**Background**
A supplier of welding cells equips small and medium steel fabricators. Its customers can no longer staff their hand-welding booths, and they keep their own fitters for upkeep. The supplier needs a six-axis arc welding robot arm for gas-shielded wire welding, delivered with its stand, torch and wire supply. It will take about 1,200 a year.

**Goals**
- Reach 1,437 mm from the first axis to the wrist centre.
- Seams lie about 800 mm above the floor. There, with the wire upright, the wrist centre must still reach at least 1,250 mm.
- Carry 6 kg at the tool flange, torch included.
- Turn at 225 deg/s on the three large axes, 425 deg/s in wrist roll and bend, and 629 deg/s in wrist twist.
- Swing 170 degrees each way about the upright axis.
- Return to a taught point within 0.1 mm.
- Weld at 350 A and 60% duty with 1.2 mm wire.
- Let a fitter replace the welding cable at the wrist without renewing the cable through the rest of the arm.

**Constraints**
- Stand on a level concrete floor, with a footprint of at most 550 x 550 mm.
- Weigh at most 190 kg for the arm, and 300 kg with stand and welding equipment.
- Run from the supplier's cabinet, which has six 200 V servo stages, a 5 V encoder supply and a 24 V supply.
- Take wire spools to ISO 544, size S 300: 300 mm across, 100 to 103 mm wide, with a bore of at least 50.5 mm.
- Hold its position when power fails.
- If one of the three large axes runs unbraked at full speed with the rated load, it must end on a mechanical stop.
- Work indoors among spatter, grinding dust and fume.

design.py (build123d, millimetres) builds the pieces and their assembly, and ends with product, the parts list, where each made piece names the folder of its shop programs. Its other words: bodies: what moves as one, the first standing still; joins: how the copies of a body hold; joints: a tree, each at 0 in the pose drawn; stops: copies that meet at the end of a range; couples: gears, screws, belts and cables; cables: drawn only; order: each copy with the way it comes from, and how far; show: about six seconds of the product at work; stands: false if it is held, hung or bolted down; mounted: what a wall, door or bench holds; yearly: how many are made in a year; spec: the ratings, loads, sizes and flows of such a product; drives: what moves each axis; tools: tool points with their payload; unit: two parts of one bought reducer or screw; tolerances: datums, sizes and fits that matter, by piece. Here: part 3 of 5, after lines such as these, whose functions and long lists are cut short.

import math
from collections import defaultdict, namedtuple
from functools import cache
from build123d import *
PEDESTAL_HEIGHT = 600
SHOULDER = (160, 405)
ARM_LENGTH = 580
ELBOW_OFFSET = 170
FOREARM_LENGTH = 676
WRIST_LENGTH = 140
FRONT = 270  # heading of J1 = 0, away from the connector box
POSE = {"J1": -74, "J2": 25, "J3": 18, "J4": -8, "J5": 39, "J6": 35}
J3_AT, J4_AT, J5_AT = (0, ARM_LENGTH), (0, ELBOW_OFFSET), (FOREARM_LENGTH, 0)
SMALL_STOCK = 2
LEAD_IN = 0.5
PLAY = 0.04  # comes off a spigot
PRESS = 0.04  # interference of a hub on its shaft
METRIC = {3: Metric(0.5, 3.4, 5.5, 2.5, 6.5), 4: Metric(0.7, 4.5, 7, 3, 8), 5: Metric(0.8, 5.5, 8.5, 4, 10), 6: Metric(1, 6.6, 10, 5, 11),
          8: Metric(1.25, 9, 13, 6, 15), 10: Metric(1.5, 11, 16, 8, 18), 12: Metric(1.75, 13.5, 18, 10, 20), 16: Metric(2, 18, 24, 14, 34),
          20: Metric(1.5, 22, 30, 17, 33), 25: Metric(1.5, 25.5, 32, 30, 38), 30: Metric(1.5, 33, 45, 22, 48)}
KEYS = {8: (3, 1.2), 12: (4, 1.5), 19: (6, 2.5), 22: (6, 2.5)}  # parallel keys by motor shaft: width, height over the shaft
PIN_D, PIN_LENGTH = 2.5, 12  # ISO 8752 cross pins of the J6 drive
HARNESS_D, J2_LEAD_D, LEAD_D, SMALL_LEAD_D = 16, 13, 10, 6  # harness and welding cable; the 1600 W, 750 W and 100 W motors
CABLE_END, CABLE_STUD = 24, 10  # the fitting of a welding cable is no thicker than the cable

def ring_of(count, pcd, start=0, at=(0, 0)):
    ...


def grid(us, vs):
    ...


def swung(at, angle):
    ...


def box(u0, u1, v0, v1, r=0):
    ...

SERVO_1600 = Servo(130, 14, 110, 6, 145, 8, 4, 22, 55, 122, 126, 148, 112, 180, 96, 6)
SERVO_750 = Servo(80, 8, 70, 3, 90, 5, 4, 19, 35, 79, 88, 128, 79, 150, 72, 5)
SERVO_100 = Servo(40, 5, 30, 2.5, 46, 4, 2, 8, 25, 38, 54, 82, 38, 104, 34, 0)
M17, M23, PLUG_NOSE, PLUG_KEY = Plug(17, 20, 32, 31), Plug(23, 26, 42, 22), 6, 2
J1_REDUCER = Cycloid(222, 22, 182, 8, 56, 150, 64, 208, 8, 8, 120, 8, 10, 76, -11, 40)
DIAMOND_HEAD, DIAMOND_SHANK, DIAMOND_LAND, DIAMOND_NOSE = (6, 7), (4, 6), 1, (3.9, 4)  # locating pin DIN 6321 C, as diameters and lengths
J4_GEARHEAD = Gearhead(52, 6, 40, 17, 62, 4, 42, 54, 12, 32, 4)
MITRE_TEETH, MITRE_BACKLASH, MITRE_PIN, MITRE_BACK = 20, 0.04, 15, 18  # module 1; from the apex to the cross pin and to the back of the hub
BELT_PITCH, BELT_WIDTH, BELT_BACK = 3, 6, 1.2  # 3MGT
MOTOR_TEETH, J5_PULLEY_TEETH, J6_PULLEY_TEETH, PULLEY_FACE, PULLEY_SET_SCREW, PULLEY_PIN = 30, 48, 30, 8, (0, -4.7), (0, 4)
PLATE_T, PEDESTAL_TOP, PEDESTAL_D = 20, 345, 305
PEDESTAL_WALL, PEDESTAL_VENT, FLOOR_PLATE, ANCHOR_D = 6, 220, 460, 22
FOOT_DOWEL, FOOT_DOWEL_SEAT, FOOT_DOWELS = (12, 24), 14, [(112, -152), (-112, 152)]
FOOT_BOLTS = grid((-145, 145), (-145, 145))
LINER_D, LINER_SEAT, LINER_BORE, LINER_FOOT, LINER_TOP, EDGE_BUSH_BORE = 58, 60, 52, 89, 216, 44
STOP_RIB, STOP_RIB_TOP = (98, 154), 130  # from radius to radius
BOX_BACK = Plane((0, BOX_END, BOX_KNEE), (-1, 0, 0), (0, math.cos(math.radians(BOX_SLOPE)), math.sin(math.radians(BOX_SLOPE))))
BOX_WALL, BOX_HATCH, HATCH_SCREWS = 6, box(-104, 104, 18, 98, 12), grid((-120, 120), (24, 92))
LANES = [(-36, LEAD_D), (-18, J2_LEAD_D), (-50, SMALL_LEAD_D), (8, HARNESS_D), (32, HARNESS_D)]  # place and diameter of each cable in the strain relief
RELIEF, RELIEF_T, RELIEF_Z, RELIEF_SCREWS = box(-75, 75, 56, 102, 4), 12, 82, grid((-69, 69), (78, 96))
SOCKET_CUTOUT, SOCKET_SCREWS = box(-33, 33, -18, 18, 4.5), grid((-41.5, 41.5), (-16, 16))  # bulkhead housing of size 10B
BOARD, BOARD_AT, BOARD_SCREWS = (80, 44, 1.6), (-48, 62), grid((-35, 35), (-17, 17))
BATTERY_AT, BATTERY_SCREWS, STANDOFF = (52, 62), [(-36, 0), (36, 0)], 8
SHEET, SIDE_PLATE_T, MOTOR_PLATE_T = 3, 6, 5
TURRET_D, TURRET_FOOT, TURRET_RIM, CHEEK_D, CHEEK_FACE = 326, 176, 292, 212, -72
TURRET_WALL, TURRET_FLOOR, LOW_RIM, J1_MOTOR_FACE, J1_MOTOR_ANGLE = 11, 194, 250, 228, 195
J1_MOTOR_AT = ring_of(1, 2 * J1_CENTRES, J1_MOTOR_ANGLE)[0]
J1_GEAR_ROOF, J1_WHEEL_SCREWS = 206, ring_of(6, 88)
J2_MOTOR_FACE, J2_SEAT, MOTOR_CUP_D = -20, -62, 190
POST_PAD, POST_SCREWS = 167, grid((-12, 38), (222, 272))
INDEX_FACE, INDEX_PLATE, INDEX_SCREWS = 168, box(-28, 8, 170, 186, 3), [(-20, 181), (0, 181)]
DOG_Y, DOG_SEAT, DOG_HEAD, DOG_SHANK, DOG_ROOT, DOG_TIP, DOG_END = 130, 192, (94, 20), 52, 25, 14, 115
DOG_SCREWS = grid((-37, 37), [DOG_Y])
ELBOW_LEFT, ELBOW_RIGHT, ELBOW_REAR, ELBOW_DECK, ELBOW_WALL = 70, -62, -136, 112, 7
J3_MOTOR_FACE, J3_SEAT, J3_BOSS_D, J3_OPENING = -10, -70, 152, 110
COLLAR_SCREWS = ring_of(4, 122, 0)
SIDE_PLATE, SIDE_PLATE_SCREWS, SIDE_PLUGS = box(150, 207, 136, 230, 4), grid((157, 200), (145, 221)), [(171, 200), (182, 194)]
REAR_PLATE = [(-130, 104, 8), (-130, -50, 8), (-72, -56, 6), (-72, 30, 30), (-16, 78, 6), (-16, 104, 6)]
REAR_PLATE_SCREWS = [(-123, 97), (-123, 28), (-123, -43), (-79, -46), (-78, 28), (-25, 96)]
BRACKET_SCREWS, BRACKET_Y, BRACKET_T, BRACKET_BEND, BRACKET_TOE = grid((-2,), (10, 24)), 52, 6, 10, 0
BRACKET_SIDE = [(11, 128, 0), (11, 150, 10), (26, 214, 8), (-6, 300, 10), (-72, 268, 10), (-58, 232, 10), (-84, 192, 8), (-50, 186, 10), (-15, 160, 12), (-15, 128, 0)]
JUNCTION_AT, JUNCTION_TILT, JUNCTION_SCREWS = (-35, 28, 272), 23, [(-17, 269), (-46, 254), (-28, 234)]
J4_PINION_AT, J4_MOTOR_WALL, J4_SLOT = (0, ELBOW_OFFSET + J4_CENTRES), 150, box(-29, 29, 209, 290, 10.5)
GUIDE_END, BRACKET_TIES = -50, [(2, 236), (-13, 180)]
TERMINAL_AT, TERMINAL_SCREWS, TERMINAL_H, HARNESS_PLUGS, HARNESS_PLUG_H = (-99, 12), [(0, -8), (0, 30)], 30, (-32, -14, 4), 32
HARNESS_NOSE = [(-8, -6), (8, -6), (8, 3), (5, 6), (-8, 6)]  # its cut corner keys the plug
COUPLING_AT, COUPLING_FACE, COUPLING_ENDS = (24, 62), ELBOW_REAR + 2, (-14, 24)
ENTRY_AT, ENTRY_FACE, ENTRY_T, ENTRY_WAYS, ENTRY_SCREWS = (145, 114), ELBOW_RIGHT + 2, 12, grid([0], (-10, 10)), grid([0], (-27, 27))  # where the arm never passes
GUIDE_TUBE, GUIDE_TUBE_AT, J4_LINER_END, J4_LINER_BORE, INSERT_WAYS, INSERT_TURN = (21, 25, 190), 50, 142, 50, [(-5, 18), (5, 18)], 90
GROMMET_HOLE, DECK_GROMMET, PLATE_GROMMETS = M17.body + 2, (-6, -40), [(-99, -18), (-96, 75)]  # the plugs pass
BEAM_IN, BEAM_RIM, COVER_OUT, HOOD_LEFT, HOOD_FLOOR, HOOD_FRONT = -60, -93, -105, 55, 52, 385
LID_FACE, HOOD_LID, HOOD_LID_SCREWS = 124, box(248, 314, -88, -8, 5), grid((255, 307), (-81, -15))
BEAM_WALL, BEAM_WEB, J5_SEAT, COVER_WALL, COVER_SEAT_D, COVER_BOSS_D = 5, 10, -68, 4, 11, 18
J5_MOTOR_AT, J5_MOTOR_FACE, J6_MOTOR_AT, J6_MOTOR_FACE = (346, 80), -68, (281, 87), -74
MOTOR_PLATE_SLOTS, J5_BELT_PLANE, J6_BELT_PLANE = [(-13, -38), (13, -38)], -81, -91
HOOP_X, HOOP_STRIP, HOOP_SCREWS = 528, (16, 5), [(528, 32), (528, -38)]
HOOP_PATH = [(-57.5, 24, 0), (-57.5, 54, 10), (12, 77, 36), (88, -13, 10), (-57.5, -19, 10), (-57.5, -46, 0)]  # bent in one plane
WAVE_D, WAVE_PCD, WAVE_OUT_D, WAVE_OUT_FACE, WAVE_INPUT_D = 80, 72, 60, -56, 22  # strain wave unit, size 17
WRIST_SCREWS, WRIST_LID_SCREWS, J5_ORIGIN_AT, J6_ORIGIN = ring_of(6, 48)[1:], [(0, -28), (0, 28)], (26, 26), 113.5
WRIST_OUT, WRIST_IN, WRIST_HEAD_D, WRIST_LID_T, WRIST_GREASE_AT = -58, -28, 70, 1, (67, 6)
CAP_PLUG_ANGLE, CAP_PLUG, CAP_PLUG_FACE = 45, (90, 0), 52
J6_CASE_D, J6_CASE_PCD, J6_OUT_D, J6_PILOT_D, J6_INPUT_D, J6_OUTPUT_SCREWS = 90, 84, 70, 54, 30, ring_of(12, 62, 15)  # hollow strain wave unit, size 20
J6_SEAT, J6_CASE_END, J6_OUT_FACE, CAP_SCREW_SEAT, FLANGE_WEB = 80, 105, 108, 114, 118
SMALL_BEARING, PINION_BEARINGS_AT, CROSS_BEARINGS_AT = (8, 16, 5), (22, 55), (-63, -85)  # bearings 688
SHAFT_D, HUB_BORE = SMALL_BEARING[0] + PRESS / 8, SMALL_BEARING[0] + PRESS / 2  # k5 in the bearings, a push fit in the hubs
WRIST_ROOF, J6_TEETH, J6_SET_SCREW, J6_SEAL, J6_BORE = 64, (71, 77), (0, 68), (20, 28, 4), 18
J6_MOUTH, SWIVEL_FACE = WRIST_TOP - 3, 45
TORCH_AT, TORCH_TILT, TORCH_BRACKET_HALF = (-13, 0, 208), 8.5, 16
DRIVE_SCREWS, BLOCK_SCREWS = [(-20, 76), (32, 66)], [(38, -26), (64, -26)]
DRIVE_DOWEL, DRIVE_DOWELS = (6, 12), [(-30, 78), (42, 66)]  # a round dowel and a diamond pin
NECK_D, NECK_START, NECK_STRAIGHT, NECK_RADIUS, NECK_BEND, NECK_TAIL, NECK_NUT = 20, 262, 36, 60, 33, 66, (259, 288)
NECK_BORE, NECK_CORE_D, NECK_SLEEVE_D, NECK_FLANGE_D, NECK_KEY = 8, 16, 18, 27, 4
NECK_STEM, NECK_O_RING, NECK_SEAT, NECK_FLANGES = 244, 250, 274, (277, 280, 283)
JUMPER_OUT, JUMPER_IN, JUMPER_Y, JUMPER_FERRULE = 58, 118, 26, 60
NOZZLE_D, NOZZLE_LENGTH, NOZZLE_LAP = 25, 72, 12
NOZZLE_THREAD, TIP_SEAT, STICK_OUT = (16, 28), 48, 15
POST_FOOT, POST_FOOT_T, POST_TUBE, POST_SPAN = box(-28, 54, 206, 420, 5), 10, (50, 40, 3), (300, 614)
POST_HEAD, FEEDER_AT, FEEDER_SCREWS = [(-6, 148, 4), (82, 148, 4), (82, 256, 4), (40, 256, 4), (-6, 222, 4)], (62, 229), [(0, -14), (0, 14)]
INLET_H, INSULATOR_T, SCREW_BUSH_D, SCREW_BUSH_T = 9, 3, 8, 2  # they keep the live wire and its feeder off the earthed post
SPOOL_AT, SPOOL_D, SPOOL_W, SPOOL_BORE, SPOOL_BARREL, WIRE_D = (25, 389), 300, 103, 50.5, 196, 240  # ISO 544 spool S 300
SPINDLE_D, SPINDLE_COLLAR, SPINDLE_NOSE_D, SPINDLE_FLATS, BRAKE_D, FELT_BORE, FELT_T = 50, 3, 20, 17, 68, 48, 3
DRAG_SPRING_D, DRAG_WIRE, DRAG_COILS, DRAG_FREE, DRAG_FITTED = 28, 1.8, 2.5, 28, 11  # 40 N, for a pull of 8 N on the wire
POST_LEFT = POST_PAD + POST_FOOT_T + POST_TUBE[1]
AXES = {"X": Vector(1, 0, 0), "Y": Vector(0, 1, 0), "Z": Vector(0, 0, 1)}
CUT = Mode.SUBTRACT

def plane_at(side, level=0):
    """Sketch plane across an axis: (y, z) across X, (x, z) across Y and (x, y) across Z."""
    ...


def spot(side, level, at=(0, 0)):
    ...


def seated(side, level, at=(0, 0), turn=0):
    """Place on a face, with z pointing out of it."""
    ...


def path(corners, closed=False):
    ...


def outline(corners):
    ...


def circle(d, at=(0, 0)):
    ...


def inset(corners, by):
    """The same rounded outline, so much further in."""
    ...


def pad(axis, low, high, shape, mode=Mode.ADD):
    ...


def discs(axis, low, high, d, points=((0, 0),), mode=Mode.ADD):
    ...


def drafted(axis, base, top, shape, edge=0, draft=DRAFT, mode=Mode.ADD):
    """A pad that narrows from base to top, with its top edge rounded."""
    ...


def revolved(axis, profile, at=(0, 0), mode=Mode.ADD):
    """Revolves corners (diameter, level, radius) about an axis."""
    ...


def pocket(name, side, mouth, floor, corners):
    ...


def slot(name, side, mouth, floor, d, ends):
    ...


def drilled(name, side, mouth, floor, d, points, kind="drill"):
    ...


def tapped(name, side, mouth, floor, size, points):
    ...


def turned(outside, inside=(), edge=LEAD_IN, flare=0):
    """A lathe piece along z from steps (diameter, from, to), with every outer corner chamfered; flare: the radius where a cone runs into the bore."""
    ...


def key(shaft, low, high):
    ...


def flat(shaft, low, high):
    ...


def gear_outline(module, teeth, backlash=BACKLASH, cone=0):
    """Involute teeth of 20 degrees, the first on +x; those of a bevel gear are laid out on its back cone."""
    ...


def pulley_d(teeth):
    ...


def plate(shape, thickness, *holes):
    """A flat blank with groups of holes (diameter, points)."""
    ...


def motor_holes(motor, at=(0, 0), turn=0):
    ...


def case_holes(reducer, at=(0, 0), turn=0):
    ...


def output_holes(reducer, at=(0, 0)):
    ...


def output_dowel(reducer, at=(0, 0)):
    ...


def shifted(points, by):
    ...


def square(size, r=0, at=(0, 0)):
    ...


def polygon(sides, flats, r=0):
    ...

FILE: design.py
def make_pedestal_tube():
    with BuildPart() as tube:
        plate(circle(PEDESTAL_D), PEDESTAL_HEIGHT - 2 * PLATE_T, (PEDESTAL_D - 2 * PEDESTAL_WALL, [(0, 0)]))
    return tube.part


def make_pedestal_top():
    with BuildPart() as top:
        plate(square(PEDESTAL_TOP, 8), PLATE_T + SMALL_STOCK, (PEDESTAL_VENT, [(0, 0)]), (METRIC[16].clear, FOOT_BOLTS))
        for y in (-140, 140):  # milled flat after welding
            pocket("robot seat", "+Z", PLATE_T + SMALL_STOCK, PLATE_T, shifted(box(-184, 184, -44, 44, 10.5), (0, y)))
        drilled("foot dowels", "+Z", PLATE_T, PLATE_T - FOOT_DOWEL_SEAT, FOOT_DOWEL[0], FOOT_DOWELS, "ream")
    return top.part


def make_stop_dog():
    """Its tongue meets the rib in the base. A runaway of J1, 385 J, bends it by 16 mm at 24 kN; it is then changed from above."""
    half, top, shank = DOG_HEAD[0] / 2, DOG_SEAT + DOG_HEAD[1], DOG_SHANK / 2 - 0.2
    side = [(DOG_TIP / 2, DOG_END, 2), (DOG_TIP / 2, STOP_RIB_TOP, 0), (DOG_ROOT / 2, TURRET_FOOT, 8), (shank, TURRET_FOOT, 1), (shank, DOG_SEAT, 0), (half, DOG_SEAT, 1), (half, top, 2)]
    with BuildPart() as dog:
        plate(side + [(-x, z, r) for x, z, r in side[::-1]], PLATE_T)
        drilled("screw holes", "+Y", top, DOG_SEAT - 1, METRIC[10].clear, [(x, PLATE_T / 2) for x, _ in DOG_SCREWS])
    return dog.part


def make_battery_hatch():
    with BuildPart() as hatch:
        plate(box(-130, 130, 8, 110, 6), SHEET, (METRIC[4].clear, HATCH_SCREWS))
        drilled("standoffs", "+Z", SHEET, -1, 4.2, shifted(BOARD_SCREWS, BOARD_AT))
        tapped("battery screws", "+Z", SHEET, -1, 3, shifted(BATTERY_SCREWS, BATTERY_AT))
    return hatch.part


def make_battery_board():
    with BuildPart() as board:
        plate(box(-BOARD[0] / 2, BOARD[0] / 2, -BOARD[1] / 2, BOARD[1] / 2), BOARD[2], (3.2, BOARD_SCREWS))
    return board.part


def make_index_plate():
    with BuildPart() as index:
        plate(INDEX_PLATE, SHEET, (METRIC[3].clear, INDEX_SCREWS))
    return index.part


def make_side_plate():
    with BuildPart() as cover:
        plate(SIDE_PLATE, SIDE_PLATE_T, (METRIC[4].clear, SIDE_PLATE_SCREWS))
        tapped("grease plugs", "+Z", SIDE_PLATE_T, -2, 6, SIDE_PLUGS)
    return cover.part


def make_rear_plate():
    with BuildPart() as cover:
        plate(REAR_PLATE, SHEET, (METRIC[4].clear, REAR_PLATE_SCREWS + shifted(TERMINAL_SCREWS, TERMINAL_AT)), (GROMMET_HOLE, PLATE_GROMMETS))
    return cover.part


def make_motor_collar():
    with BuildPart() as collar:
        plate([(*p, 6 if k % 2 == 0 else 50) for k in range(8) for p in ring_of(1, 120 if k % 2 else 135, 45 * k)], SHEET, (METRIC[4].clear, COLLAR_SCREWS))
        pad("Z", 0, SHEET, inset(motor_section(SERVO_750, SERVO_750.brake_d), -0.5), CUT)
    return collar.part


def make_hood_lid():
    with BuildPart() as cover:
        plate(HOOD_LID, SHEET, (METRIC[3].clear, HOOD_LID_SCREWS))
    return cover.part


def make_wrist_lid():
    with BuildPart() as cover:
        plate(circle(WRIST_HEAD_D - 2), WRIST_LID_T, (METRIC[3].clear, WRIST_LID_SCREWS))
    return cover.part


def make_motor_plate():
    """Its slots let the motor slide to tension the belt."""
    with BuildPart() as carrier:
        plate(box(-23, 23, -46, 22, 4), MOTOR_PLATE_T, (SERVO_100.spigot + 0.3, [(0, 0)]))
        with BuildSketch():
            with Locations(*MOTOR_PLATE_SLOTS):
                SlotOverall(9, METRIC[4].clear)
        extrude(amount=MOTOR_PLATE_T, mode=CUT)
        tapped("motor screws", "+Z", MOTOR_PLATE_T, -1.5, 4, motor_holes(SERVO_100))
    return carrier.part


def make_conduit_bracket():
    inner, outer, foot = BRACKET_Y - BRACKET_T, BRACKET_Y, ELBOW_DECK + BRACKET_T
    rear, front = BRACKET_SIDE[-1][0], BRACKET_SIDE[0][0]
    with BuildPart() as bracket:
        pad("Y", inner, outer, BRACKET_SIDE)
        pad("X", rear, front, [(BRACKET_TOE, ELBOW_DECK, 0), (outer, ELBOW_DECK, BRACKET_BEND + BRACKET_T), (outer, 130, 0), (inner, 130, 0), (inner, foot, BRACKET_BEND), (BRACKET_TOE, foot, 0)])
        discs("Y", inner, outer, METRIC[6].clear, JUNCTION_SCREWS, CUT)
        discs("Y", inner, outer, 8, BRACKET_TIES, CUT)
        drilled("foot screws", "+Z", foot, ELBOW_DECK - 1, METRIC[6].clear, BRACKET_SCREWS)
    return bracket.part


def make_guide_hoop():
    width, thickness = HOOP_STRIP
    y, z, _ = HOOP_PATH[0]
    section = outline(box(HOOP_X - width / 2, HOOP_X + width / 2, y - thickness / 2, y + thickness / 2))
    with BuildPart() as hoop:
        sweep(plane_at("Z", z) * section, plane_at("X", HOOP_X) * path(HOOP_PATH))
        tapped("feet", "-Y", BEAM_IN, BEAM_IN + thickness + 2, 5, HOOP_SCREWS)
    return hoop.part


def make_post_foot():
    with BuildPart() as foot:
        plate(POST_FOOT, POST_FOOT_T, (METRIC[8].clear, POST_SCREWS))
    return foot.part


def make_post_tube():
    width, depth, wall = POST_TUBE
    section = box(SPOOL_AT[0] - width / 2, SPOOL_AT[0] + width / 2, POST_LEFT - depth, POST_LEFT, 2 * wall)
    with BuildPart() as tube:
        pad("Z", *POST_SPAN, section)
        pad("Z", *POST_SPAN, inset(section, wall), CUT)
        drilled("spindle hole", "+Y", POST_LEFT, POST_LEFT - wall - 1, 20, [SPOOL_AT])
    return tube.part


def make_post_head():
    with BuildPart() as head:
        plate(POST_HEAD, PLATE_T)
        drilled("screw bushes", "+Z", PLATE_T, -1, SCREW_BUSH_D, shifted(FEEDER_SCREWS, FEEDER_AT))
        tapped("wire inlet", "+Z", PLATE_T, -4, 12, [FEEDER_AT])
    return head.part


SPOOL_FACE = SPINDLE_COLLAR + FELT_T
DRAG_SPRING_AT = SPOOL_FACE + SPOOL_W + SHEET
SPINDLE_END = DRAG_SPRING_AT + DRAG_FITTED


def make_spool_spindle():
    """Takes an ISO 544 spool S 300, with a bore from 50.5 and a width from 100 to 103. The knob locks against its end."""
    nose = SPOOL_FACE + SPOOL_W - 7
    with BuildPart() as spindle:
        turned([(19.8, -4, 0), (BRAKE_D, 0, SPINDLE_COLLAR), (SPINDLE_D, SPINDLE_COLLAR, nose - 5), (SPINDLE_D - 6, nose, nose), (SPINDLE_NOSE_D, nose, SPINDLE_END)])
        for hand in (1, -1):
            slot("flat", "+Z", SPINDLE_END, nose + 1, 16, grid([hand * (SPINDLE_FLATS + 16) / 2], (-8, 8)))
        tapped("knob", "+Z", SPINDLE_END, SPINDLE_END - 27, 10, [(0, 0)])
    return spindle.part

def make_brake_washer():
    """Keyed on the spindle's flats, so that the spool can't turn the spring or the knob."""
    with BuildPart() as washer:
        plate(circle(BRAKE_D), SHEET)
        with BuildSketch():
            Circle(SPINDLE_NOSE_D / 2 + 0.2)
            Rectangle(SPINDLE_FLATS + 0.4, BRAKE_D, mode=Mode.INTERSECT)
        extrude(amount=SHEET, mode=CUT)
    return washer.part


def make_drag_spring():
    with BuildPart() as spring:
        plate(circle(DRAG_SPRING_D), DRAG_FITTED, (DRAG_SPRING_D - 2 * DRAG_WIRE, [(0, 0)]))
    return spring.part


# ---------------------------------------------------------------- bought drives; each has its mounting face on z = 0 and its output toward +z
def screw_heads(side, level, size, points):
    """The heads of a bought unit's own screws."""
    for at in points:
        face = Plane(seated(side, level, at))
        discs(face, -1, 0.7 * size, METRIC[size].head)
        pad(face, 0.2 * size, size, polygon(6, METRIC[size].key), CUT)


def motor_section(motor, size):
    """A square body with its corners relieved for the screws."""
    a, b = size / 2, (motor.pcd - METRIC[motor.screw].head - 1.5) / math.sqrt(2) - size / 2
    return [(u, v, size / 25) for u, v in [(a, -b), (a, b), (b, a), (-b, a), (-a, b), (-a, -b), (-b, -a), (b, -a)]]


def make_stator(m):
    with BuildPart() as stator:
        pad("Z", -m.flange, 0, square(m.square, m.square / 10))
        discs("Z", 0, m.spigot_h, m.spigot - PLAY)
        pad("Z", -m.stator, -m.flange, motor_section(m, m.body - 2))
        pad("Z", -m.stator, -0.9 * m.stator, motor_section(m, m.body))
        with BuildSketch(Plane.XY.offset(-0.86 * m.stator)):  # cooling ribs
            with PolarLocations(m.body / 2 - 1, 4):
                with Locations((0, -m.body / 7), (0, m.body / 7)):
                    Rectangle(m.square - m.body + 2, m.body / 16)
        extrude(amount=0.86 * m.stator - m.flange)
        if m is SERVO_1600:  # a framed panel on each side, and the terminal cover below
            panel = box(-29, 29, -0.88 * m.stator, -m.flange - 4, 3)
            for side in (1, -1):
                pad("X", side * (m.body / 2 - 2), side * (m.square / 2 + 1), (outline(panel) - outline(inset(panel, 4))).face())
            pad("Y", 2 - m.body / 2, -m.square / 2 - 7, box(-26, 26, -0.88 * m.stator, -0.55 * m.stator, 3))
            screw_heads("+X", 26, 4, grid([-m.square / 2 - 2], (-0.8 * m.stator, -0.63 * m.stator)))
        discs("Z", -m.flange, 0, METRIC[m.screw].clear, motor_holes(m), CUT)
        discs("Z", -m.stator, m.spigot_h, m.shaft + 0.06, mode=CUT)
        discs("Z", -m.flange - 4, m.spigot_h, m.shaft + 6.06, mode=CUT)
        discs("Z", 8 - m.stator, -m.flange - 4, m.body / 2 + 1, mode=CUT)
    return stator.part


def make_rotor(m):
    with BuildPart() as rotor:
        discs("Z", -m.brake - 10, m.shaft_l, m.shaft)
        discs("Z", 9 - m.stator, -m.flange - 5, m.body / 2)
        discs("Z", -m.flange - 5, m.spigot_h + 1, m.shaft + 6)
        key(m.shaft, m.spigot_h + 4, m.shaft_l - 2)
        if m.end_screw:
            discs("Z", m.shaft_l - 16, m.shaft_l, m.end_screw, mode=CUT)
    return rotor.part


def make_brake(m):
    with BuildPart() as brake:
        pad("Z", -m.brake, -m.stator, motor_section(m, m.brake_d))
        chamfer(brake.edges().group_by(Axis.Z)[0], m.square / 50)
        discs("Z", -m.brake, -m.stator, m.shaft + 1, mode=CUT)
        if m is SERVO_1600:
            screw_heads("-Z", -m.brake, 5, ring_of(4, m.brake_d, 45))
    return brake.part


def motor_socket(m):
    """Face and size of the motor's one hybrid socket."""
    drop, size = (0.68, M23) if m is SERVO_1600 else (0.54, M17)
    return Plane(seated("-Y", -drop * m.encoder_d, (0, (1 - m.brake - m.length) / 2))), size


def plug_insert(size, play=0):
    """Section of the contact insert, with its keyway."""
    d, width = size.thread - 5 + play, PLUG_KEY - play
    return (circle(d) - outline(box(-width / 2, width / 2, d / 2 - 1.5, d))).face()


def make_encoder(m):
    face, size = motor_socket(m)
    half = max(m.encoder_d / 4, size.body / 2 + 1)
    with BuildPart() as encoder:
        discs("Z", -m.length, -m.brake, m.encoder_d)
        fillet(encoder.edges().group_by(Axis.Z)[0], m.encoder_d / 14)
        pad("Z", 1 - m.length, -m.brake, box(-half, half, face.origin.Y, 0, 1))
        discs("Z", -m.length, 0.5 - m.length, 0.7 * m.encoder_d, mode=CUT)
        discs("Z", -m.brake - 11, -m.brake, m.shaft + 1, mode=CUT)
        discs(face, -PLUG_NOSE - 2, 0, size.thread, mode=CUT)  # the socket
        pad(face, -PLUG_NOSE - 2, -1, plug_insert(size))
        if m is SERVO_750:  # ribs, and the screws of the end disc
            discs("Z", 6 - m.length, -m.brake, 5, [swung((m.encoder_d / 2 - 0.5, v), turn) for turn in (0, 90, 180) for v in (-5, 5)])
            screw_heads("-Z", 0.5 - m.length, 3, ring_of(2, m.encoder_d / 2, 30))
    return encoder.part


def make_motor_plug(size, angled=False):
    tail = [(size.body, size.length - 5), (size.body - 6, size.length), (0, size.length)]
    knee = [(size.body, size.knee + size.body / 2, 4), (0, size.knee + size.body / 2)]
    with BuildPart() as plug:  # its threaded ring is drawn in one with the body
        revolved("Z", [(0, -PLUG_NOSE), (size.thread, -PLUG_NOSE), (size.thread, 0), (size.body, 0), *(knee if angled else tail)])
        if angled:
            revolved("Y", [(0, 0), (size.body - 3, 0), (size.body - 3, size.length - 5), *tail[1:]], (0, size.knee))
        pad("Z", -PLUG_NOSE, 0, plug_insert(size, 0.2), CUT)
    return plug.part


def make_reducer_case(r):
    with BuildPart() as case:
        discs("Z", -r.spigot, r.body, r.body_d - 3 * PLAY)
        discs("Z", 0, r.flange, r.flange_d)
        discs("Z", -r.spigot, r.body, r.out_d + 0.04, mode=CUT)
        discs("Z", 0, r.flange, r.out_d + 14, mode=CUT)
        discs("Z", 0, r.flange, METRIC[r.screw].clear, case_holes(r), CUT)
    return case.part


def make_reducer_carrier(r):
    """The output, with its two cycloid discs."""
    with BuildPart() as carrier:
        discs("Z", max(-r.spigot, r.input_from + 13), r.out, r.out_d - PLAY)
        discs("Z", 2, r.flange / 2, r.out_d + 10, [(1.3, 0)])
        discs("Z", r.flange / 2 + 1, r.flange - 0.1, r.out_d + 10, [(-1.3, 0)])
        discs("Z", -r.spigot, r.input_to + 1, r.input_d + 0.08, mode=CUT)
        discs("Z", r.input_to - 8.1, r.input_to + 0.1, r.input_d + 8.1, mode=CUT)
        discs("Z", 0, r.out, r.input_d - 12, mode=CUT)
        discs("Z", r.out - 20, r.out, r.out_screw, output_holes(r), CUT)
        discs("Z", r.out - DIAMOND_HEAD[1] - 1, r.out, DIAMOND_HEAD[0], output_dowel(r), CUT)
    return carrier.part


def make_input_gear(r, m, motor_back):
    width, height = KEYS[m.shaft]
    depth = m.shaft_l - motor_back
    with BuildPart() as gear:
        discs("Z", r.input_from, r.input_to, r.input_d)
        discs("Z", r.input_to - 8, r.input_to, r.input_d + 8)
        discs("Z", r.input_from, depth, m.shaft + 0.02, mode=CUT)
        pad("Z", r.input_from, depth, box(0, m.shaft / 2 + height + 0.2, -width / 2, width / 2), CUT)
        discs("Z", depth, r.input_to, METRIC[m.end_screw].clear, mode=CUT)
    return gear.part


def make_centre_gear():
    r = J1_REDUCER
    with BuildPart() as gear:
        discs("Z", r.input_from, r.input_to, r.input_d)
        discs("Z", r.input_to - 8, r.input_to, r.input_d + 8)
        discs("Z", r.input_from, r.input_from + 12, 100)
        discs("Z", r.input_from - 6, r.input_from, 72 - PLAY)
        discs("Z", r.input_from - 6, r.input_to, r.input_d - 12, mode=CUT)
        discs("Z", r.input_from, r.input_from + 11, 5, J1_WHEEL_SCREWS, CUT)
    return gear.part


def make_gearhead_case(g):
    with BuildPart() as case:
        discs("Z", -g.length, 0, g.body)
        discs("Z", 0, g.nose, g.spigot - PLAY)
        pad("Z", -g.flange, 0, square(g.square, g.square / 2 - 18))
        pad("Z", -g.length, 9 - g.length, square(SERVO_100.square, 5))
        discs("Z", -g.flange, 0, METRIC[4].clear, motor_holes(g), CUT)
        discs("Z", -g.length, -g.flange, 8.5, motor_holes(g), CUT)
        discs("Z", -g.length, 9 - g.length, 4, motor_holes(SERVO_100, turn=90), CUT)
        discs("Z", -g.length, 3 - g.length, SERVO_100.spigot, mode=CUT)
        discs("Z", -g.length, g.nose, 24, mode=CUT)
        discs("Z", g.nose - 11, g.nose - 3, 32.06, mode=CUT)
    return case.part


def make_gearhead_carrier(g):
    with BuildPart() as carrier:
        discs("Z", 8 - g.length, g.nose + 1, 23)
        discs("Z", g.nose - 10.97, g.nose - 3.03, 32)
        discs("Z", g.nose, g.shaft_l, g.shaft)
        key(g.shaft, g.nose + 2, g.shaft_l - 1)
        discs("Z", g.shaft_l - 10, g.shaft_l, g.end_screw, mode=CUT)
        discs("Z", -g.length, SERVO_100.shaft_l + 0.5 - g.length, 13.08, mode=CUT)
    return carrier.part


def make_gearhead_sun(g):
    m, (width, height) = SERVO_100, KEYS[SERVO_100.shaft]
    with BuildPart() as sun:
        discs("Z", 4 - g.length, m.shaft_l - g.length, 13)
        discs("Z", -g.length, 0, m.shaft, mode=CUT)
        pad("Z", -g.length, 0, box(0, m.shaft / 2 + height + 0.1, -width / 2, width / 2), CUT)
    return sun.part


WAVE_LENGTH, WAVE_OUT = 12, J5_SEAT - WAVE_OUT_FACE  # here z points to the belt


def make_wave_case():
    with BuildPart() as case:
        plate(circle(WAVE_D - PLAY), WAVE_LENGTH, (WAVE_INPUT_D + 4.06, [(0, 0)]), (METRIC[3].clear, ring_of(8, WAVE_PCD, 22.5)))
        discs("Z", 0, 9, WAVE_OUT_D + 0.04, mode=CUT)
        discs("Z", 5, WAVE_LENGTH, 6, ring_of(8, WAVE_PCD, 22.5), CUT)
    return case.part


def make_flexspline():
    with BuildPart() as output:
        discs("Z", WAVE_OUT, 8.9, WAVE_OUT_D - PLAY)
        discs("Z", WAVE_OUT, 9, WAVE_INPUT_D + 4.06, mode=CUT)
        discs("Z", 1, 9, 43, mode=CUT)
        discs("Z", WAVE_OUT, WAVE_OUT + 9, 4, ring_of(6, 48), CUT)
    return output.part


def make_wave_generator():
    inner, outer = (J5_SEAT - y for y in CROSS_BEARINGS_AT)
    with BuildPart() as generator:
        discs("Z", inner, outer + SMALL_BEARING[2], WAVE_INPUT_D - PLAY / 2)
        flat(WAVE_INPUT_D, inner, outer + SMALL_BEARING[2])
        discs("Z", inner, J5_SEAT - J5_BELT_PLANE, WAVE_INPUT_D + 4)
        discs("Z", 1.1, 8.9, 42.5)
        discs("Z", inner, outer, 14, mode=CUT)
        for z in (inner, outer):
            discs("Z", z, z + SMALL_BEARING[2], SMALL_BEARING[1], mode=CUT)
    return generator.part


J6_CAM, J6_ROLLERS, J6_JOURNAL_D = (98, 104), (87, 93), J6_INPUT_D + 4  # here z is the wrist's x


def make_j6_reducer_case():
    with BuildPart() as case:
        discs("Z", J6_SEAT, J6_CASE_END, J6_CASE_D - PLAY)
        discs("Z", J6_SEAT, J6_CASE_END, J6_JOURNAL_D + 0.06, mode=CUT)
        discs("Z", J6_SEAT + 5, J6_CASE_END, J6_OUT_D + 0.04, mode=CUT)
        discs("Z", J6_ROLLERS[0] - 0.03, J6_ROLLERS[1] + 0.03, J6_OUT_D + 4.06, mode=CUT)
        discs("Z", J6_SEAT, J6_CASE_END, METRIC[3].clear, ring_of(12, J6_CASE_PCD), CUT)
        discs(Plane((0, 0, CAP_PLUG[0]), z_dir=swung((1, 0), CAP_PLUG_ANGLE)), J6_OUT_D / 2, J6_CASE_D / 2, 3, mode=CUT)  # grease way
    return case.part


def make_j6_flexspline():
    with BuildPart() as output:
        discs("Z", J6_SEAT + 5.1, J6_OUT_FACE, J6_OUT_D - PLAY)
        discs("Z", *J6_ROLLERS, J6_OUT_D + 4)
        discs("Z", J6_OUT_FACE, J6_OUT_FACE + 2, J6_PILOT_D - PLAY)
        discs("Z", J6_SEAT, J6_OUT_FACE + 2, J6_JOURNAL_D + 0.06, mode=CUT)
        discs("Z", J6_SEAT, J6_CAM[1] + 0.1, 51, mode=CUT)
        discs("Z", J6_OUT_FACE - 8, J6_OUT_FACE, 3, J6_OUTPUT_SCREWS, CUT)
    return output.part


def make_j6_wave_generator():
    with BuildPart() as generator:
        discs("Z", WRIST_ROOF + 1, J6_TEETH[1], J6_INPUT_D - PLAY / 2)
        flat(J6_INPUT_D, WRIST_ROOF, J6_TEETH[0])
        discs("Z", J6_TEETH[1], J6_OUT_FACE + 1, J6_JOURNAL_D)
        discs("Z", J6_SEAT + 5.1, J6_CAM[0], J6_JOURNAL_D + 4)
        discs("Z", *J6_CAM, 50.5)
        discs("Z", WRIST_ROOF, J6_OUT_FACE + 1, J6_SEAL[0] + 1, mode=CUT)
    return generator.part


def make_mitre_gear():
    """Module 1, with the apex of its pitch cone at the origin."""
    r, lean = MITRE_TEETH / 2, math.sqrt(0.5)
    teeth = gear_outline(1, MITRE_TEETH, MITRE_BACKLASH, cone=45)
    with BuildPart() as gear:
        loft([Pos(0, 0, z) * teeth.scale(z / r) for z in (5, 12)], ruled=True)
        revolved("Z", [(0, 7.7), (13, 7.7), (15.4, 6.5), (2 * (r + lean) + 1, r - lean - 0.5), (2 * r - 4, r + 2), (0, r + 2)], mode=Mode.INTERSECT)
        discs("Z", r, MITRE_BACK, 13.5)
        discs("Z", 5, MITRE_BACK, HUB_BORE, mode=CUT)
        discs("X", -7, 7, PIN_D, [(0, MITRE_PIN)], CUT)
    return gear.part


def belt_outline(motor_at, teeth, over):
    small, large = pulley_d(MOTOR_TEETH) / 2 + over, pulley_d(teeth) / 2 + over
    a, b = Vector(motor_at), Vector(J5_AT)
    along = (b - a).normalized()
    sides = [along.rotate(Axis.Z, hand * math.degrees(math.acos((small - large) / (b - a).length))) for hand in (1, -1)]
    return Wire([Edge.make_three_point_arc(a + sides[0] * small, a - along * small, a + sides[1] * small), Edge.make_line(a + sides[1] * small, b + sides[1] * large),
                 Edge.make_three_point_arc(b + sides[1] * large, b + along * large, b + sides[0] * large), Edge.make_line(b + sides[0] * large, a + sides[0] * small)])


def make_belt(motor_at, teeth):
    with BuildPart() as belt:  # its teeth lie in the grooves
        pad("Z", 1, 1 + BELT_WIDTH, Face(belt_outline(motor_at, teeth, BELT_BACK), [belt_outline(motor_at, teeth, 0.02)]))
    return belt.part


# ---------------------------------------------------------------- bought standard parts
def make_ring(bore, outside, width):
    with BuildPart() as ring:
        plate(circle(outside), width, (bore, [(0, 0)]))
    return ring.part


def make_race(size, outer):
    bore, outside, width = size
    split_d = round(bore + (outside - bore) / 3.1, 1)
    with BuildPart() as ring:
        plate(circle(outside if outer else split_d), width, (split_d + 0.06 if outer else bore, [(0, 0)]))
        revolved("Z", [(split_d - 1, width / 3 - 0.03 * outer), (split_d + 1 + 0.06 * outer, width / 3 - 0.03 * outer),
                       (split_d + 1 + 0.06 * outer, 2 * width / 3 + 0.03 * outer), (split_d - 1, 2 * width / 3 + 0.03 * outer)], mode=CUT if outer else Mode.ADD)
    return ring.part


def make_lip_seal(shaft, outside, width):
    with BuildPart() as seal:  # as fitted, without the oversize of its jacket and lip
        revolved("Z", [(shaft + 1, 0), (outside, 0), (outside, width), (outside - 2.4, width), (outside - 2.4, 1.5), (shaft + 3, 1.5), (shaft + 3, width - 1), (shaft, width - 1), (shaft, width - 3)])
    return seal.part


def make_cap_screw(size, length):
    m = METRIC[size]
    with BuildPart() as screw:
        revolved("Z", [(0, -length), (size - 0.8, -length), (size, 0.4 - length), (size, 0), (m.head, 0), (m.head, 0.9 * size), (0.9 * m.head, size), (0, size)])
        pad("Z", 0.45 * size, size, polygon(6, m.key), CUT)
    return screw.part


def make_button_screw(size, length):
    head, height = 1.9 * size, 0.55 * size
    with BuildPart() as screw:
        revolved("Z", [(0, -length), (size - 0.8, -length), (size, 0.4 - length), (size, 0), (head, 0), (head, 0.15 * height), (0.8 * head, 0.7 * height, size / 2), (0.42 * head, height), (0, height)])
        pad("Z", 0.3 * height, height, polygon(6, 0.63 * size), CUT)
    return screw.part


def make_set_screw(size, length):
    with BuildPart() as screw:
        revolved("Z", [(0, -length), (size - 0.7, -length), (size, 0.35 - length), (size, 0), (0, 0)])
        pad("Z", -size / 2, 0, polygon(6, size / 2), CUT)
    return screw.part


def hexagon(flats, height):
    pad("Z", 0, height, polygon(6, flats))
    revolved("Z", [(0, 0), (flats - 0.5, 0), (1.2 * flats, 0.06 * flats), (1.2 * flats, height - 0.06 * flats), (flats - 0.5, height), (0, height)], mode=Mode.INTERSECT)


def make_foot_bolt():
    with BuildPart() as bolt:
        hexagon(24, 10)
        discs("Z", -60, 0, 16)
    return bolt.part


def make_foot_nut():
    with BuildPart() as nut:
        hexagon(24, 14.8)
        discs("Z", 0, 15, 16, mode=CUT)
    return nut.part


def make_dowel(d, length):
    with BuildPart() as dowel:
        discs("Z", 0, length, d)
        chamfer(dowel.edges().filter_by(GeomType.CIRCLE), d / 10)
    return dowel.part


def make_diamond_pin():
    """An n6 shank and a g6 head, which bears along y only; x lies on the line to the spigot or dowel that it works with"""
    (d, height), (shank, length), (tip, nose), land = DIAMOND_HEAD, DIAMOND_SHANK, DIAMOND_NOSE, DIAMOND_LAND / 2
    flank = [(land, -d / 2), (land + d / 2 * math.tan(math.radians(30)), 0), (land, d / 2)]
    with BuildPart() as pin:
        revolved("Z", [(0, 0), (d - PLAY / 4, 0), (d - PLAY / 4, height - nose), (tip, height), (0, height)])
        pad("Z", 0, height, flank + [(-x, -y) for x, y in flank], Mode.INTERSECT)
        discs("Z", -length, 0, shank + PRESS / 4)
        chamfer(pin.edges().sort_by(Axis.Z)[0], LEAD_IN)
    return pin.part


def make_o_ring(bore, cord):
    with BuildPart() as ring:
        Torus((bore + cord) / 2, cord / 2)
    return ring.part


def make_buffer(b):
    with BuildPart() as buffer:
        revolved("Z", [(0, -b.stud_l), (b.stud, -b.stud_l), (b.stud, 0), (b.d, 0), (b.d, b.height, 3), (0, b.height)])
    return buffer.part


def make_spring_pin(d, length):
    with BuildPart() as pin:  # as it sits in its hole, without the slit
        revolved("X", box(0.6 * d, d + PRESS, -length / 2, length / 2))
    return pin.part


def make_strain_relief():
    with BuildPart() as frame:  # its two halves and their rubber inserts are drawn as one
        plate(RELIEF, RELIEF_T, (METRIC[4].clear, RELIEF_SCREWS), *[(d, [(x, RELIEF_Z)]) for x, d in LANES])
    return frame.part


def make_cable_entry():
    with BuildPart() as frame:  # its two halves close round the finished cables, and are drawn as one with their rubber inserts
        plate(box(-18, 18, -34, 34, 8), ENTRY_T, (METRIC[4].clear, ENTRY_SCREWS), (HARNESS_D, ENTRY_WAYS))
    return frame.part


def make_edge_bush():
    with BuildPart() as bush:
        revolved("Z", [(EDGE_BUSH_BORE, -10, 2), (LINER_BORE + 2 * PRESS, -10, 1), (LINER_BORE + 2 * PRESS, 0), (LINER_D, 0), (LINER_D, 3, 1), (EDGE_BUSH_BORE, 3, 5)])
    return bush.part


def make_lead_insert():
    """Grips the guide tube, and the two wrist leads outside it."""
    with BuildPart() as insert:
        revolved("Z", [(0, -11), (J4_LINER_BORE + 0.6, -11, 1), (J4_LINER_BORE + 0.6, 0), (J4_LINER_BORE + 4, 0), (J4_LINER_BORE + 4, 2, 1), (0, 2)])
        discs("Z", -11, 2, GUIDE_TUBE[1] - 0.4, mode=CUT)
        discs("Z", -11, 2, SMALL_LEAD_D, INSERT_WAYS, CUT)
    return insert.part


def make_grease_nipple():
    with BuildPart() as nipple:
        hexagon(9, 3)
        revolved("Z", [(0, -8), (8, -8), (8, 1), (4, 3), (4, 5), (7.4, 7, 1), (3, 10), (0, 10)])
    return nipple.part


def make_grease_stopper():
    head = J6_OUT_FACE + 1 - J6_CASE_END
    with BuildPart() as stopper:
        revolved("Z", [(0, -10), (3, -10), (3.9, -8), (3.9, 0), (5.5, 0), (5.5, head, 0.5), (0, head)])
    return stopper.part


def make_panel_socket():
    with BuildPart() as socket:
        plate(box(-46.5, 46.5, -21.5, 21.5, 4), 4, (METRIC[4].clear, SOCKET_SCREWS))
        pad("Z", 4, 29, box(-36.5, 36.5, -21.5, 21.5, 4))
        pad("Z", -10, 0, inset(SOCKET_CUTOUT, 1))
        pad("Z", 15, 29, SOCKET_CUTOUT, CUT)
    return socket.part


def make_welding_socket():
    with BuildPart() as socket:
        hexagon(30, 6)
        revolved("Z", [(0, -10), (25, -10), (25, 9), (29, 9), (29, 26, 2), (0, 26)])
        discs("Z", 12, 26, 22, mode=CUT)
        discs("Z", -10, -2, HARNESS_D, mode=CUT)  # the cable's seat
        discs("Z", -2, 12, 4, mode=CUT)  # gas way
    return socket.part


def make_grommet(bore, hole, length):
    with BuildPart() as grommet:
        revolved("Z", [(bore, -length), (hole - 0.5, -length), (hole, -5), (hole + 0.8, -3.2), (hole + 0.3, -3.1), (hole + 0.3, 0), (hole + 4, 0), (hole + 4, 2, 1), (bore, 2)])
    return grommet.part


def make_cable_tie():
    with BuildPart() as tie:
        discs("Z", -2.4, 2.4, 26, [(2, -3)])
        pad("Z", -3.5, 3.5, box(-1, 5, 8, 14))
        discs("Z", -4, 4, 22.5, [(2, -3)], CUT)
    return tie.part


def make_battery_pack():
    with BuildPart() as pack:
        plate(box(-41, 41, -6, 6, 4), 3, (METRIC[3].clear, BATTERY_SCREWS))
        pad("X", -29, 29, [(-17, 0, 0), (17, 0, 0), (17, 18, 7), (-17, 18, 7)])
    return pack.part


def make_terminal_block():
    with BuildPart() as block:
        pad("Z", 0, TERMINAL_H, box(-11, 11, -42, 42, 4))
        discs("Z", 0, 8, 4, TERMINAL_SCREWS, CUT)
        for v in HARNESS_PLUGS:
            pad("Z", TERMINAL_H - PLUG_NOSE, TERMINAL_H, shifted(HARNESS_NOSE, (0, v)), CUT)
        discs("Z", 0, 4, GROMMET_HOLE + 2, [(0, PLATE_GROMMETS[0][1] - TERMINAL_AT[1])], CUT)
    return block.part


def make_harness_plug():
    """One of three, each small enough to pass the J1 liner, the cable bush and the elbow's entry."""
    with BuildPart() as plug:
        drafted("Z", 0, HARNESS_PLUG_H, box(-10, 10, -8, 8, 3), edge=1)
        pad("Z", -PLUG_NOSE, 0, HARNESS_NOSE)
    return plug.part


def make_cable_clamp(ways, height, screw):
    """Holds cables (place, diameter) on either side of its screw."""
    with BuildPart() as clamp:  # its two halves are drawn as one
        pad("Y", -1.5 * screw, 1.5 * screw, box(min(x - d / 2 for x, d in ways) - 4, max(x + d / 2 for x, d in ways) + 4, 0, height, height / 3))
        for x, d in ways:
            discs("Y", -1.5 * screw, 1.5 * screw, d, [(x, height / 2)], CUT)
        discs("Z", 0, height, METRIC[screw].clear, mode=CUT)
    return clamp.part


# ---------------------------------------------------------------- bought welding equipment
def make_conduit_junction():
    """Joins the wire conduit to the torch's bundle; built in the elbow's coordinates."""
    x, y, z = JUNCTION_AT
    line = Plane(JUNCTION_AT, (0, 1, 0), (math.cos(math.radians(JUNCTION_TILT)), 0, math.sin(math.radians(JUNCTION_TILT))))
    with BuildPart() as junction:
        pad(line, -36, 34, box(-7, BRACKET_Y - BRACKET_T - y, -48, 20, 3))
        for low, high, d in [(-62, -36, 18), (34, 100, 32), (66, 76, 40), (100, 146, 26)]:
            discs(line, low, high, d)
        discs(line, -62, 146, 4, mode=CUT)
        discs("Y", BRACKET_Y - BRACKET_T - 12, BRACKET_Y, 6, JUNCTION_SCREWS, CUT)
    return junction.part


def make_welding_coupling():
    """Parts the wrist's welding cable, which wears, from the arm's."""
    inner, outer = COUPLING_ENDS
    with BuildPart() as coupling:
        hexagon(30, 6)
        revolved("Z", [(0, inner), (25, inner), (25, 9), (29, 9), (29, outer, 2), (0, outer)])
        discs("Z", inner, outer, 4, mode=CUT)
        discs("Z", inner, inner + CABLE_STUD + 3, 12, mode=CUT)
        discs("Z", outer - CABLE_STUD - 3, outer, 12, mode=CUT)
    return coupling.part


def make_cable_end():
    with BuildPart() as end:
        revolved("Z", [(4, -CABLE_STUD), (12, -CABLE_STUD), (12, 0), (HARNESS_D, 0), (HARNESS_D, CABLE_END), (4, CABLE_END)])
        for hand in (1, -1):
            pad("Z", 2, 10, box(7 * hand, 9 * hand, -8, 8), CUT)
    return end.part


TORCH_PLACE = Pos(TORCH_AT) * Rot(0, TORCH_TILT, 0)
DRIVE_LUG_HOLES, DRIVE_LUG_DOWELS = ([(p.X, p.Z) for x, z in holes for p in [(TORCH_PLACE.inverse() * Pos(x, 0, z)).position]] for holes in (DRIVE_SCREWS, DRIVE_DOWELS))


def make_torch_body():
    with BuildPart() as torch:
        revolved("X", [(0, -34), (22, -34), (26, -4), (46, -4), (46, 2), (64, 2, 4), (64, 22), (62, 23), (62, 98), (0, 98)])
        pad("X", 98, 158, square(58, 14))
        for x in (96, 140):
            pad("X", x, x + 4, square(62, 15))
        loft([plane_at("X", 158) * outline(square(58, 14)), plane_at("X", 186) * outline(box(-24, 24, -28, 21, 12)), plane_at("X", 226) * outline(square(40, 12))], ruled=True)
        revolved("X", [(0, 226), (45, 226), (45, 233), (38, 235), (38, 252), (40, 253), (40, NECK_NUT[0] - 1), (30, NECK_NUT[0] - 1), (30, NECK_SEAT), (0, NECK_SEAT)])
        pad("Z", 26, 35, box(44, 84, -9, 9, 4))
        revolved("Z", [(0, 34), (12, 34), (12, 42, 2), (0, 42)], (76, 0))
        discs("Y", -8, 8, 30, [(142, -34)])
        discs("Z", -44, -20, 22, [(JUMPER_IN, JUMPER_Y - 10)])
        revolved("Z", [(0, -JUMPER_FERRULE), (20, -JUMPER_FERRULE), (20, -54), (21, -53), (21, -43), (0, -43)], (JUMPER_IN, JUMPER_Y - 10))
        screw_heads(Plane((0, 0, 0), (1, 0, 0), (0, 1, 1)), 30, 4, [(29, 0)])
        discs("X", -31, -27, 27)
        revolved("X", [(0, NECK_STEM - 1), (NECK_CORE_D, NECK_STEM - 1), (NECK_CORE_D, NECK_START), (NECK_D, NECK_SEAT), (0, NECK_SEAT)], mode=CUT)
        pad("X", NECK_START + 2, NECK_SEAT, box(-NECK_KEY / 2, NECK_KEY / 2, -12.5, 0), CUT)
        discs("X", -34, NECK_START, 4, mode=CUT)
        pad("Z", -60, -27, box(-18, 91, -40, 40), CUT)
    return torch.part


NECK_KNEE = NECK_START + NECK_STRAIGHT + NECK_RADIUS * math.tan(math.radians(NECK_BEND / 2))
NECK_LEG = NECK_TAIL + NECK_RADIUS * math.tan(math.radians(NECK_BEND / 2))
NECK_END_FACE = Plane((NECK_KNEE, 0, 0), AXES["Y"], AXES["X"].rotate(Axis.Y, NECK_BEND)).offset(NECK_LEG)

def neck_tube(outside, bore, start, short=0):
    end = ring_of(1, 2 * (NECK_LEG - short), -NECK_BEND, (NECK_KNEE, 0))[0]
    section = Face(circle(outside).outer_wire(), [circle(bore).outer_wire()])
    sweep(plane_at("X", start) * section, Plane.XZ * path([(start, 0, 0), (NECK_KNEE, 0, NECK_RADIUS), (*end, 0)]))


def make_torch_neck():
    """The live tube. Its cone takes the current, its key sets the bend's heading, and its O-ring holds the gas."""
    collar = NECK_FLANGES[0]
    with BuildPart() as neck:
        revolved("X", [(0, NECK_STEM), (NECK_CORE_D - 1, NECK_STEM), (NECK_CORE_D - PLAY, NECK_STEM + 1), (NECK_CORE_D - PLAY, NECK_START), (NECK_CORE_D, NECK_START), (NECK_D, NECK_SEAT),
                       (NECK_D, NECK_SEAT + 1), (NECK_D + 2, NECK_SEAT + 1), (NECK_D + 2, collar), (0, collar)])
        pad("X", NECK_START + 3, NECK_SEAT, box((PLAY / 4 - NECK_KEY) / 2, (NECK_KEY - PLAY / 4) / 2, -12, 0))
        revolved("X", box(12, NECK_D, NECK_O_RING - 1.7, NECK_O_RING + 1.7), mode=CUT)
        discs("X", NECK_STEM, collar, NECK_BORE, mode=CUT)
        neck_tube(NECK_CORE_D, NECK_BORE, collar)
        discs(NECK_END_FACE, -NOZZLE_LAP - 4, 0, 12, mode=CUT)
    return neck.part


def make_neck_insulation():
    with BuildPart() as sleeve:
        neck_tube(NECK_SLEEVE_D, NECK_CORE_D + PLAY, NECK_FLANGES[1])
        revolved("X", box(NECK_CORE_D + PLAY, NECK_FLANGE_D, *NECK_FLANGES[:2]))
        pad(NECK_END_FACE, -NOZZLE_LAP - 6, 0, Face(circle(NECK_D).outer_wire(), [circle(NECK_CORE_D + 1).outer_wire()]))
    return sleeve.part


def make_neck_jacket():
    with BuildPart() as jacket:
        neck_tube(NECK_D, NECK_SLEEVE_D + PLAY, NECK_FLANGES[2], NOZZLE_LAP + 6)
        revolved("X", box(NECK_SLEEVE_D + PLAY, NECK_FLANGE_D, *NECK_FLANGES[1:]))
    return jacket.part


def make_neck_nut():
    rear, front = NECK_NUT
    with BuildPart() as nut:
        revolved("X", [(30, rear), (37, rear), (37, front, 5), (NECK_D + 0.4, front), (NECK_D + 0.4, NECK_FLANGES[2]), (NECK_FLANGE_D + 1, NECK_FLANGES[2]), (NECK_FLANGE_D + 1, NECK_FLANGES[0]), (30, NECK_FLANGES[0])])
    return nut.part


def make_pull_drive():
    with BuildPart() as drive:
        pad("Z", -42, -27, box(-17, 90, -33, 33, 3))
        pad("Z", -120, -42, box(7, 85, -28, 26, 3))
        pad("Y", 26, 29, box(7, 85, -120, -46, 3))
        screw_heads("+Y", 29, 5, grid((13, 76), (-52, -102)))
        screw_heads("+Y", 29, 4, [(81, -60)])
        screw_heads("-X", 7, 6, [(14, -53)])
        discs("Y", 28, 33, 5, [(-8, -35)], CUT)
        pad("Y", -TORCH_BRACKET_HALF - 10, -TORCH_BRACKET_HALF, box(-6, 84, -144, -112, 4))
        discs("Y", -30, 0, METRIC[6].clear, DRIVE_LUG_HOLES, CUT)
        discs("Y", -TORCH_BRACKET_HALF - DIAMOND_HEAD[1] - 1, 0, DRIVE_DOWEL[0], DRIVE_LUG_DOWELS, CUT)  # blind, so that neither pin can work out
        pad("X", -5, 7, box(-10, 10, -116, -98, 2))
        screw_heads("-X", -5, 3, [(0, -110)])
    return drive.part


def make_power_block():
    half = TORCH_BRACKET_HALF
    with BuildPart() as block:
        pad("Y", half, 38, box(31, 78, -35, 20, 3))
        pad("Y", -half, half, box(50, 78, -14, 20, 3))
        revolved("Z", [(0, 18), (24, 18), (24, 30), (21, 31), (21, 44, 2), (0, 44)], (JUMPER_OUT, JUMPER_Y))
        discs("Y", half, 38, METRIC[4].clear, BLOCK_SCREWS, CUT)
        discs("Y", 33, 38, METRIC[4].sink, BLOCK_SCREWS, CUT)
        discs("X", SWIVEL_FACE, SWIVEL_FACE + 27, 20 + PLAY, mode=CUT)  # with the groove that keeps the swivel
        discs("X", SWIVEL_FACE + 18 - PLAY, SWIVEL_FACE + 22 + PLAY, 23 + PLAY, mode=CUT)
    return block.part


def make_power_swivel():
    """Stands still with the welding cable while the torch turns, so that J6 does not wring the cable."""
    with BuildPart() as swivel:
        hexagon(22, 4.5)
        discs("Z", 0, 26, 20)
        discs("Z", 18, 22, 23)
        discs("Z", 0, 26, 4, mode=CUT)
        discs("Z", 0, CABLE_STUD + 3, 12, mode=CUT)
    return swivel.part


def make_tip_holder():
    """Gas diffuser and insulator on the end of the neck."""
    start, end = NOZZLE_THREAD
    with BuildPart() as holder:
        revolved("Z", [(NECK_D + 0.3, 0), (22, 0), (22, start), (20, start), (20, end), (11, end), (11, TIP_SEAT), (6, TIP_SEAT), (6, 0), (12, 0), (12, NOZZLE_LAP), (NECK_D + 0.3, NOZZLE_LAP)])
        discs("X", -6, 6, 2.5, [(0, 34)], CUT)
    return holder.part


def make_contact_tip():
    with BuildPart() as tip:
        revolved("Z", [(1.4, -8), (6, -8), (6, 0), (8, 0), (8, 16), (5, 24), (1.4, 24)])
    return tip.part


def make_spool():
    wall, web = 4, 40
    with BuildPart() as spool:
        revolved("Z", [(SPOOL_BORE, 0), (SPOOL_BORE + 14, 0), (SPOOL_BORE + 14, web), (SPOOL_BARREL - 8, web), (SPOOL_BARREL - 8, 0), (SPOOL_D, 0, 1.5), (SPOOL_D, wall + 1, 1.5),
                       (SPOOL_BARREL, wall + 1), (SPOOL_BARREL, SPOOL_W - wall - 1), (SPOOL_D, SPOOL_W - wall - 1, 1.5), (SPOOL_D, SPOOL_W, 1.5), (SPOOL_D - 10, SPOOL_W), (SPOOL_D - 12, SPOOL_W - 1.5),
                       (SPOOL_BARREL - 8, SPOOL_W - 1.5, 2), (SPOOL_BARREL - 8, web + wall), (SPOOL_BORE + 14, web + wall), (SPOOL_BORE + 14, SPOOL_W), (SPOOL_BORE, SPOOL_W)])
        with BuildSketch(Plane.XY.offset(web - 12)):
            with PolarLocations((SPOOL_BORE + SPOOL_BARREL) / 4 + 1, 6):
                Rectangle((SPOOL_BARREL - SPOOL_BORE) / 2 - 6, 3)
        extrude(amount=24 + wall)
    return spool.part


def make_wire_coil():
    with BuildPart() as coil:
        revolved("Z", box(SPOOL_BARREL, WIRE_D, 5, SPOOL_W - 5))
    return coil.part


def make_spool_knob():
    """Its cup covers the drag spring."""
    rim = 0.3 - DRAG_FITTED
    with BuildPart() as knob:
        revolved("Z", [(0, -24), (10, -24), (10, 0), (DRAG_SPRING_D + 1, 0), (DRAG_SPRING_D + 1, rim), (72, rim), (72, 8, 3), (44, 8), (42, 5), (0, 5)])
        discs("Z", rim + 4, 8, 18, ring_of(8, 80), CUT)
    return knob.part


def make_wire_inlet():
    """Lines the post head; its flared eye takes the wire from any turn of the spool."""
    top = -PLATE_T - INSULATOR_T + 0.5
    with BuildPart() as inlet:
        revolved("Z", [(4, top), (12, top), (12, 0), (16, 0), (16, INLET_H, 1), (13, INLET_H, 1), (4, INLET_H - 5, 14)])
    return inlet.part


def make_feeder_insulator():
    with BuildPart() as insulator:
        plate(circle(44), INSULATOR_T, (12.2, [(0, 0)]), (SCREW_BUSH_D, FEEDER_SCREWS))
    return insulator.part


def make_screw_bush():
    top = -PLATE_T - INSULATOR_T + 0.5
    with BuildPart() as bush:
        revolved("Z", [(5.2, top), (SCREW_BUSH_D - 0.1, top), (SCREW_BUSH_D - 0.1, 0), (11, 0), (11, SCREW_BUSH_T), (5.2, SCREW_BUSH_T)])
    return bush.part


def make_feeder():
    """Stands on its inlet, with the wire running up z."""
    with BuildPart() as feeder:
        pad("X", -32, 24, [(-46, 28, 4), (46, 28, 4), (46, 182, 6), (-46, 182, 26)])
        pad("X", 24, 33, [(-36, 31, 5), (42, 31, 8), (42, 176, 18), (-36, 176, 20)])
        for z in (46, 128):
            discs("Z", z, z + 26, 8, [(27, -41)])
        screw_heads("+X", 33, 8, [(18, 162), (18, 128), (-8, 131), (-8, 114), (22, 40)])
        screw_heads("+X", 33, 4, [(8, 115), (-8, 99), (24, 94), (-26, 50)])
        revolved("Z", [(0, INSULATOR_T), (40, INSULATOR_T), (40, 15), (28, 16), (28, 190), (50, 192, 2), (50, 284, 8), (24, 294), (18, 352), (0, 352)])
        revolved("Y", [(0, 10), (14, 10), (14, 36), (22, 38), (20, 64), (29, 68), (29, 126, 5), (0, 126)], (-16, 194))
        pad("Y", 24, 52, box(-30, 0, 150, 188, 4))
        pad("Y", 40, 106, box(-86, 10, 24, 148, 4))  # motor and control box
        pad("Y", 106, 108, box(-82, 6, 28, 144, 3))
        pad("X", 10, 14, box(58, 82, 36, 54, 2))
        screw_heads("+X", 10, 4, grid((52, 92), [44]))
        discs("Y", 124, 126, 14, [(-16, 194)], CUT)
        discs("Y", 108, 112, 26, [(-38, 74)])
        discs("Z", 0, 352, 4, mode=CUT)
        discs("Z", 0, 14.5, 5, FEEDER_SCREWS, CUT)
    return feeder.part


# ---------------------------------------------------------------- links, as posed
BASE = Pos(0, 0, PEDESTAL_HEIGHT)
TURRET = BASE * Rot(0, 0, FRONT + POSE["J1"])
ARM = TURRET * Pos(spot("Y", 0, SHOULDER)) * Rot(0, POSE["J2"], 0)
ELBOW = ARM * Pos(0, 0, ARM_LENGTH) * Rot(0, POSE["J3"], 0)
FOREARM = ELBOW * Pos(0, 0, ELBOW_OFFSET) * Rot(POSE["J4"], 0, 0)
WRIST = FOREARM * Pos(FOREARM_LENGTH, 0, 0) * Rot(0, POSE["J5"], 0)
FLANGE = WRIST * Rot(POSE["J6"], 0, 0)
TOOL = FLANGE * Pos(WRIST_LENGTH, 0, 0)
TORCH = TOOL * TORCH_PLACE
NOZZLE = TORCH * Pos(NECK_KNEE, 0, 0) * Rot(0, NECK_BEND, 0) * seated("+X", NECK_LEG - NOZZLE_LAP)
HATCH = BASE * BOX_BACK.location
SPINDLE = TURRET * seated("+Y", POST_LEFT, SPOOL_AT)
FEEDER = TURRET * Pos(*FEEDER_AT, POST_SPAN[1] + PLATE_T)
ALONG_X = seated("+X", 0)
J1_DRIVE = TURRET * seated("-Z", TURRET_FOOT, turn=-J1_MOTOR_ANGLE)
J2_DRIVE = TURRET * seated("-Y", J2_SEAT, SHOULDER)
J3_DRIVE = ELBOW * seated("-Y", J3_SEAT)
J4_DRIVE = ELBOW * seated("+X", J4_MOTOR_WALL, J4_PINION_AT)
J5_DRIVE = FOREARM * seated("-Y", J5_SEAT, J5_AT)
J6_DRIVE = WRIST * ALONG_X
MOTORS = {"J1": ("750 W", SERVO_750, "turret", TURRET * seated("-Z", J1_MOTOR_FACE, J1_MOTOR_AT)),
          "J2": ("1600 W", SERVO_1600, "turret", TURRET * seated("-Y", J2_MOTOR_FACE, SHOULDER)),
          "J3": ("750 W", SERVO_750, "elbow", ELBOW * seated("-Y", J3_MOTOR_FACE, turn=-90)),
          "J4": ("100 W", SERVO_100, "elbow", J4_DRIVE * seated("+Z", -J4_GEARHEAD.length, turn=-90)),
          "J5": ("100 W", SERVO_100, "forearm", FOREARM * seated("-Y", J5_MOTOR_FACE, J5_MOTOR_AT)),
          "J6": ("100 W", SERVO_100, "forearm", FOREARM * seated("-Y", J6_MOTOR_FACE, J6_MOTOR_AT))}
ANGLED = {"J2": "Angle plug M23", "J5": "Angle plug M17", "J6": "Angle plug M17"}
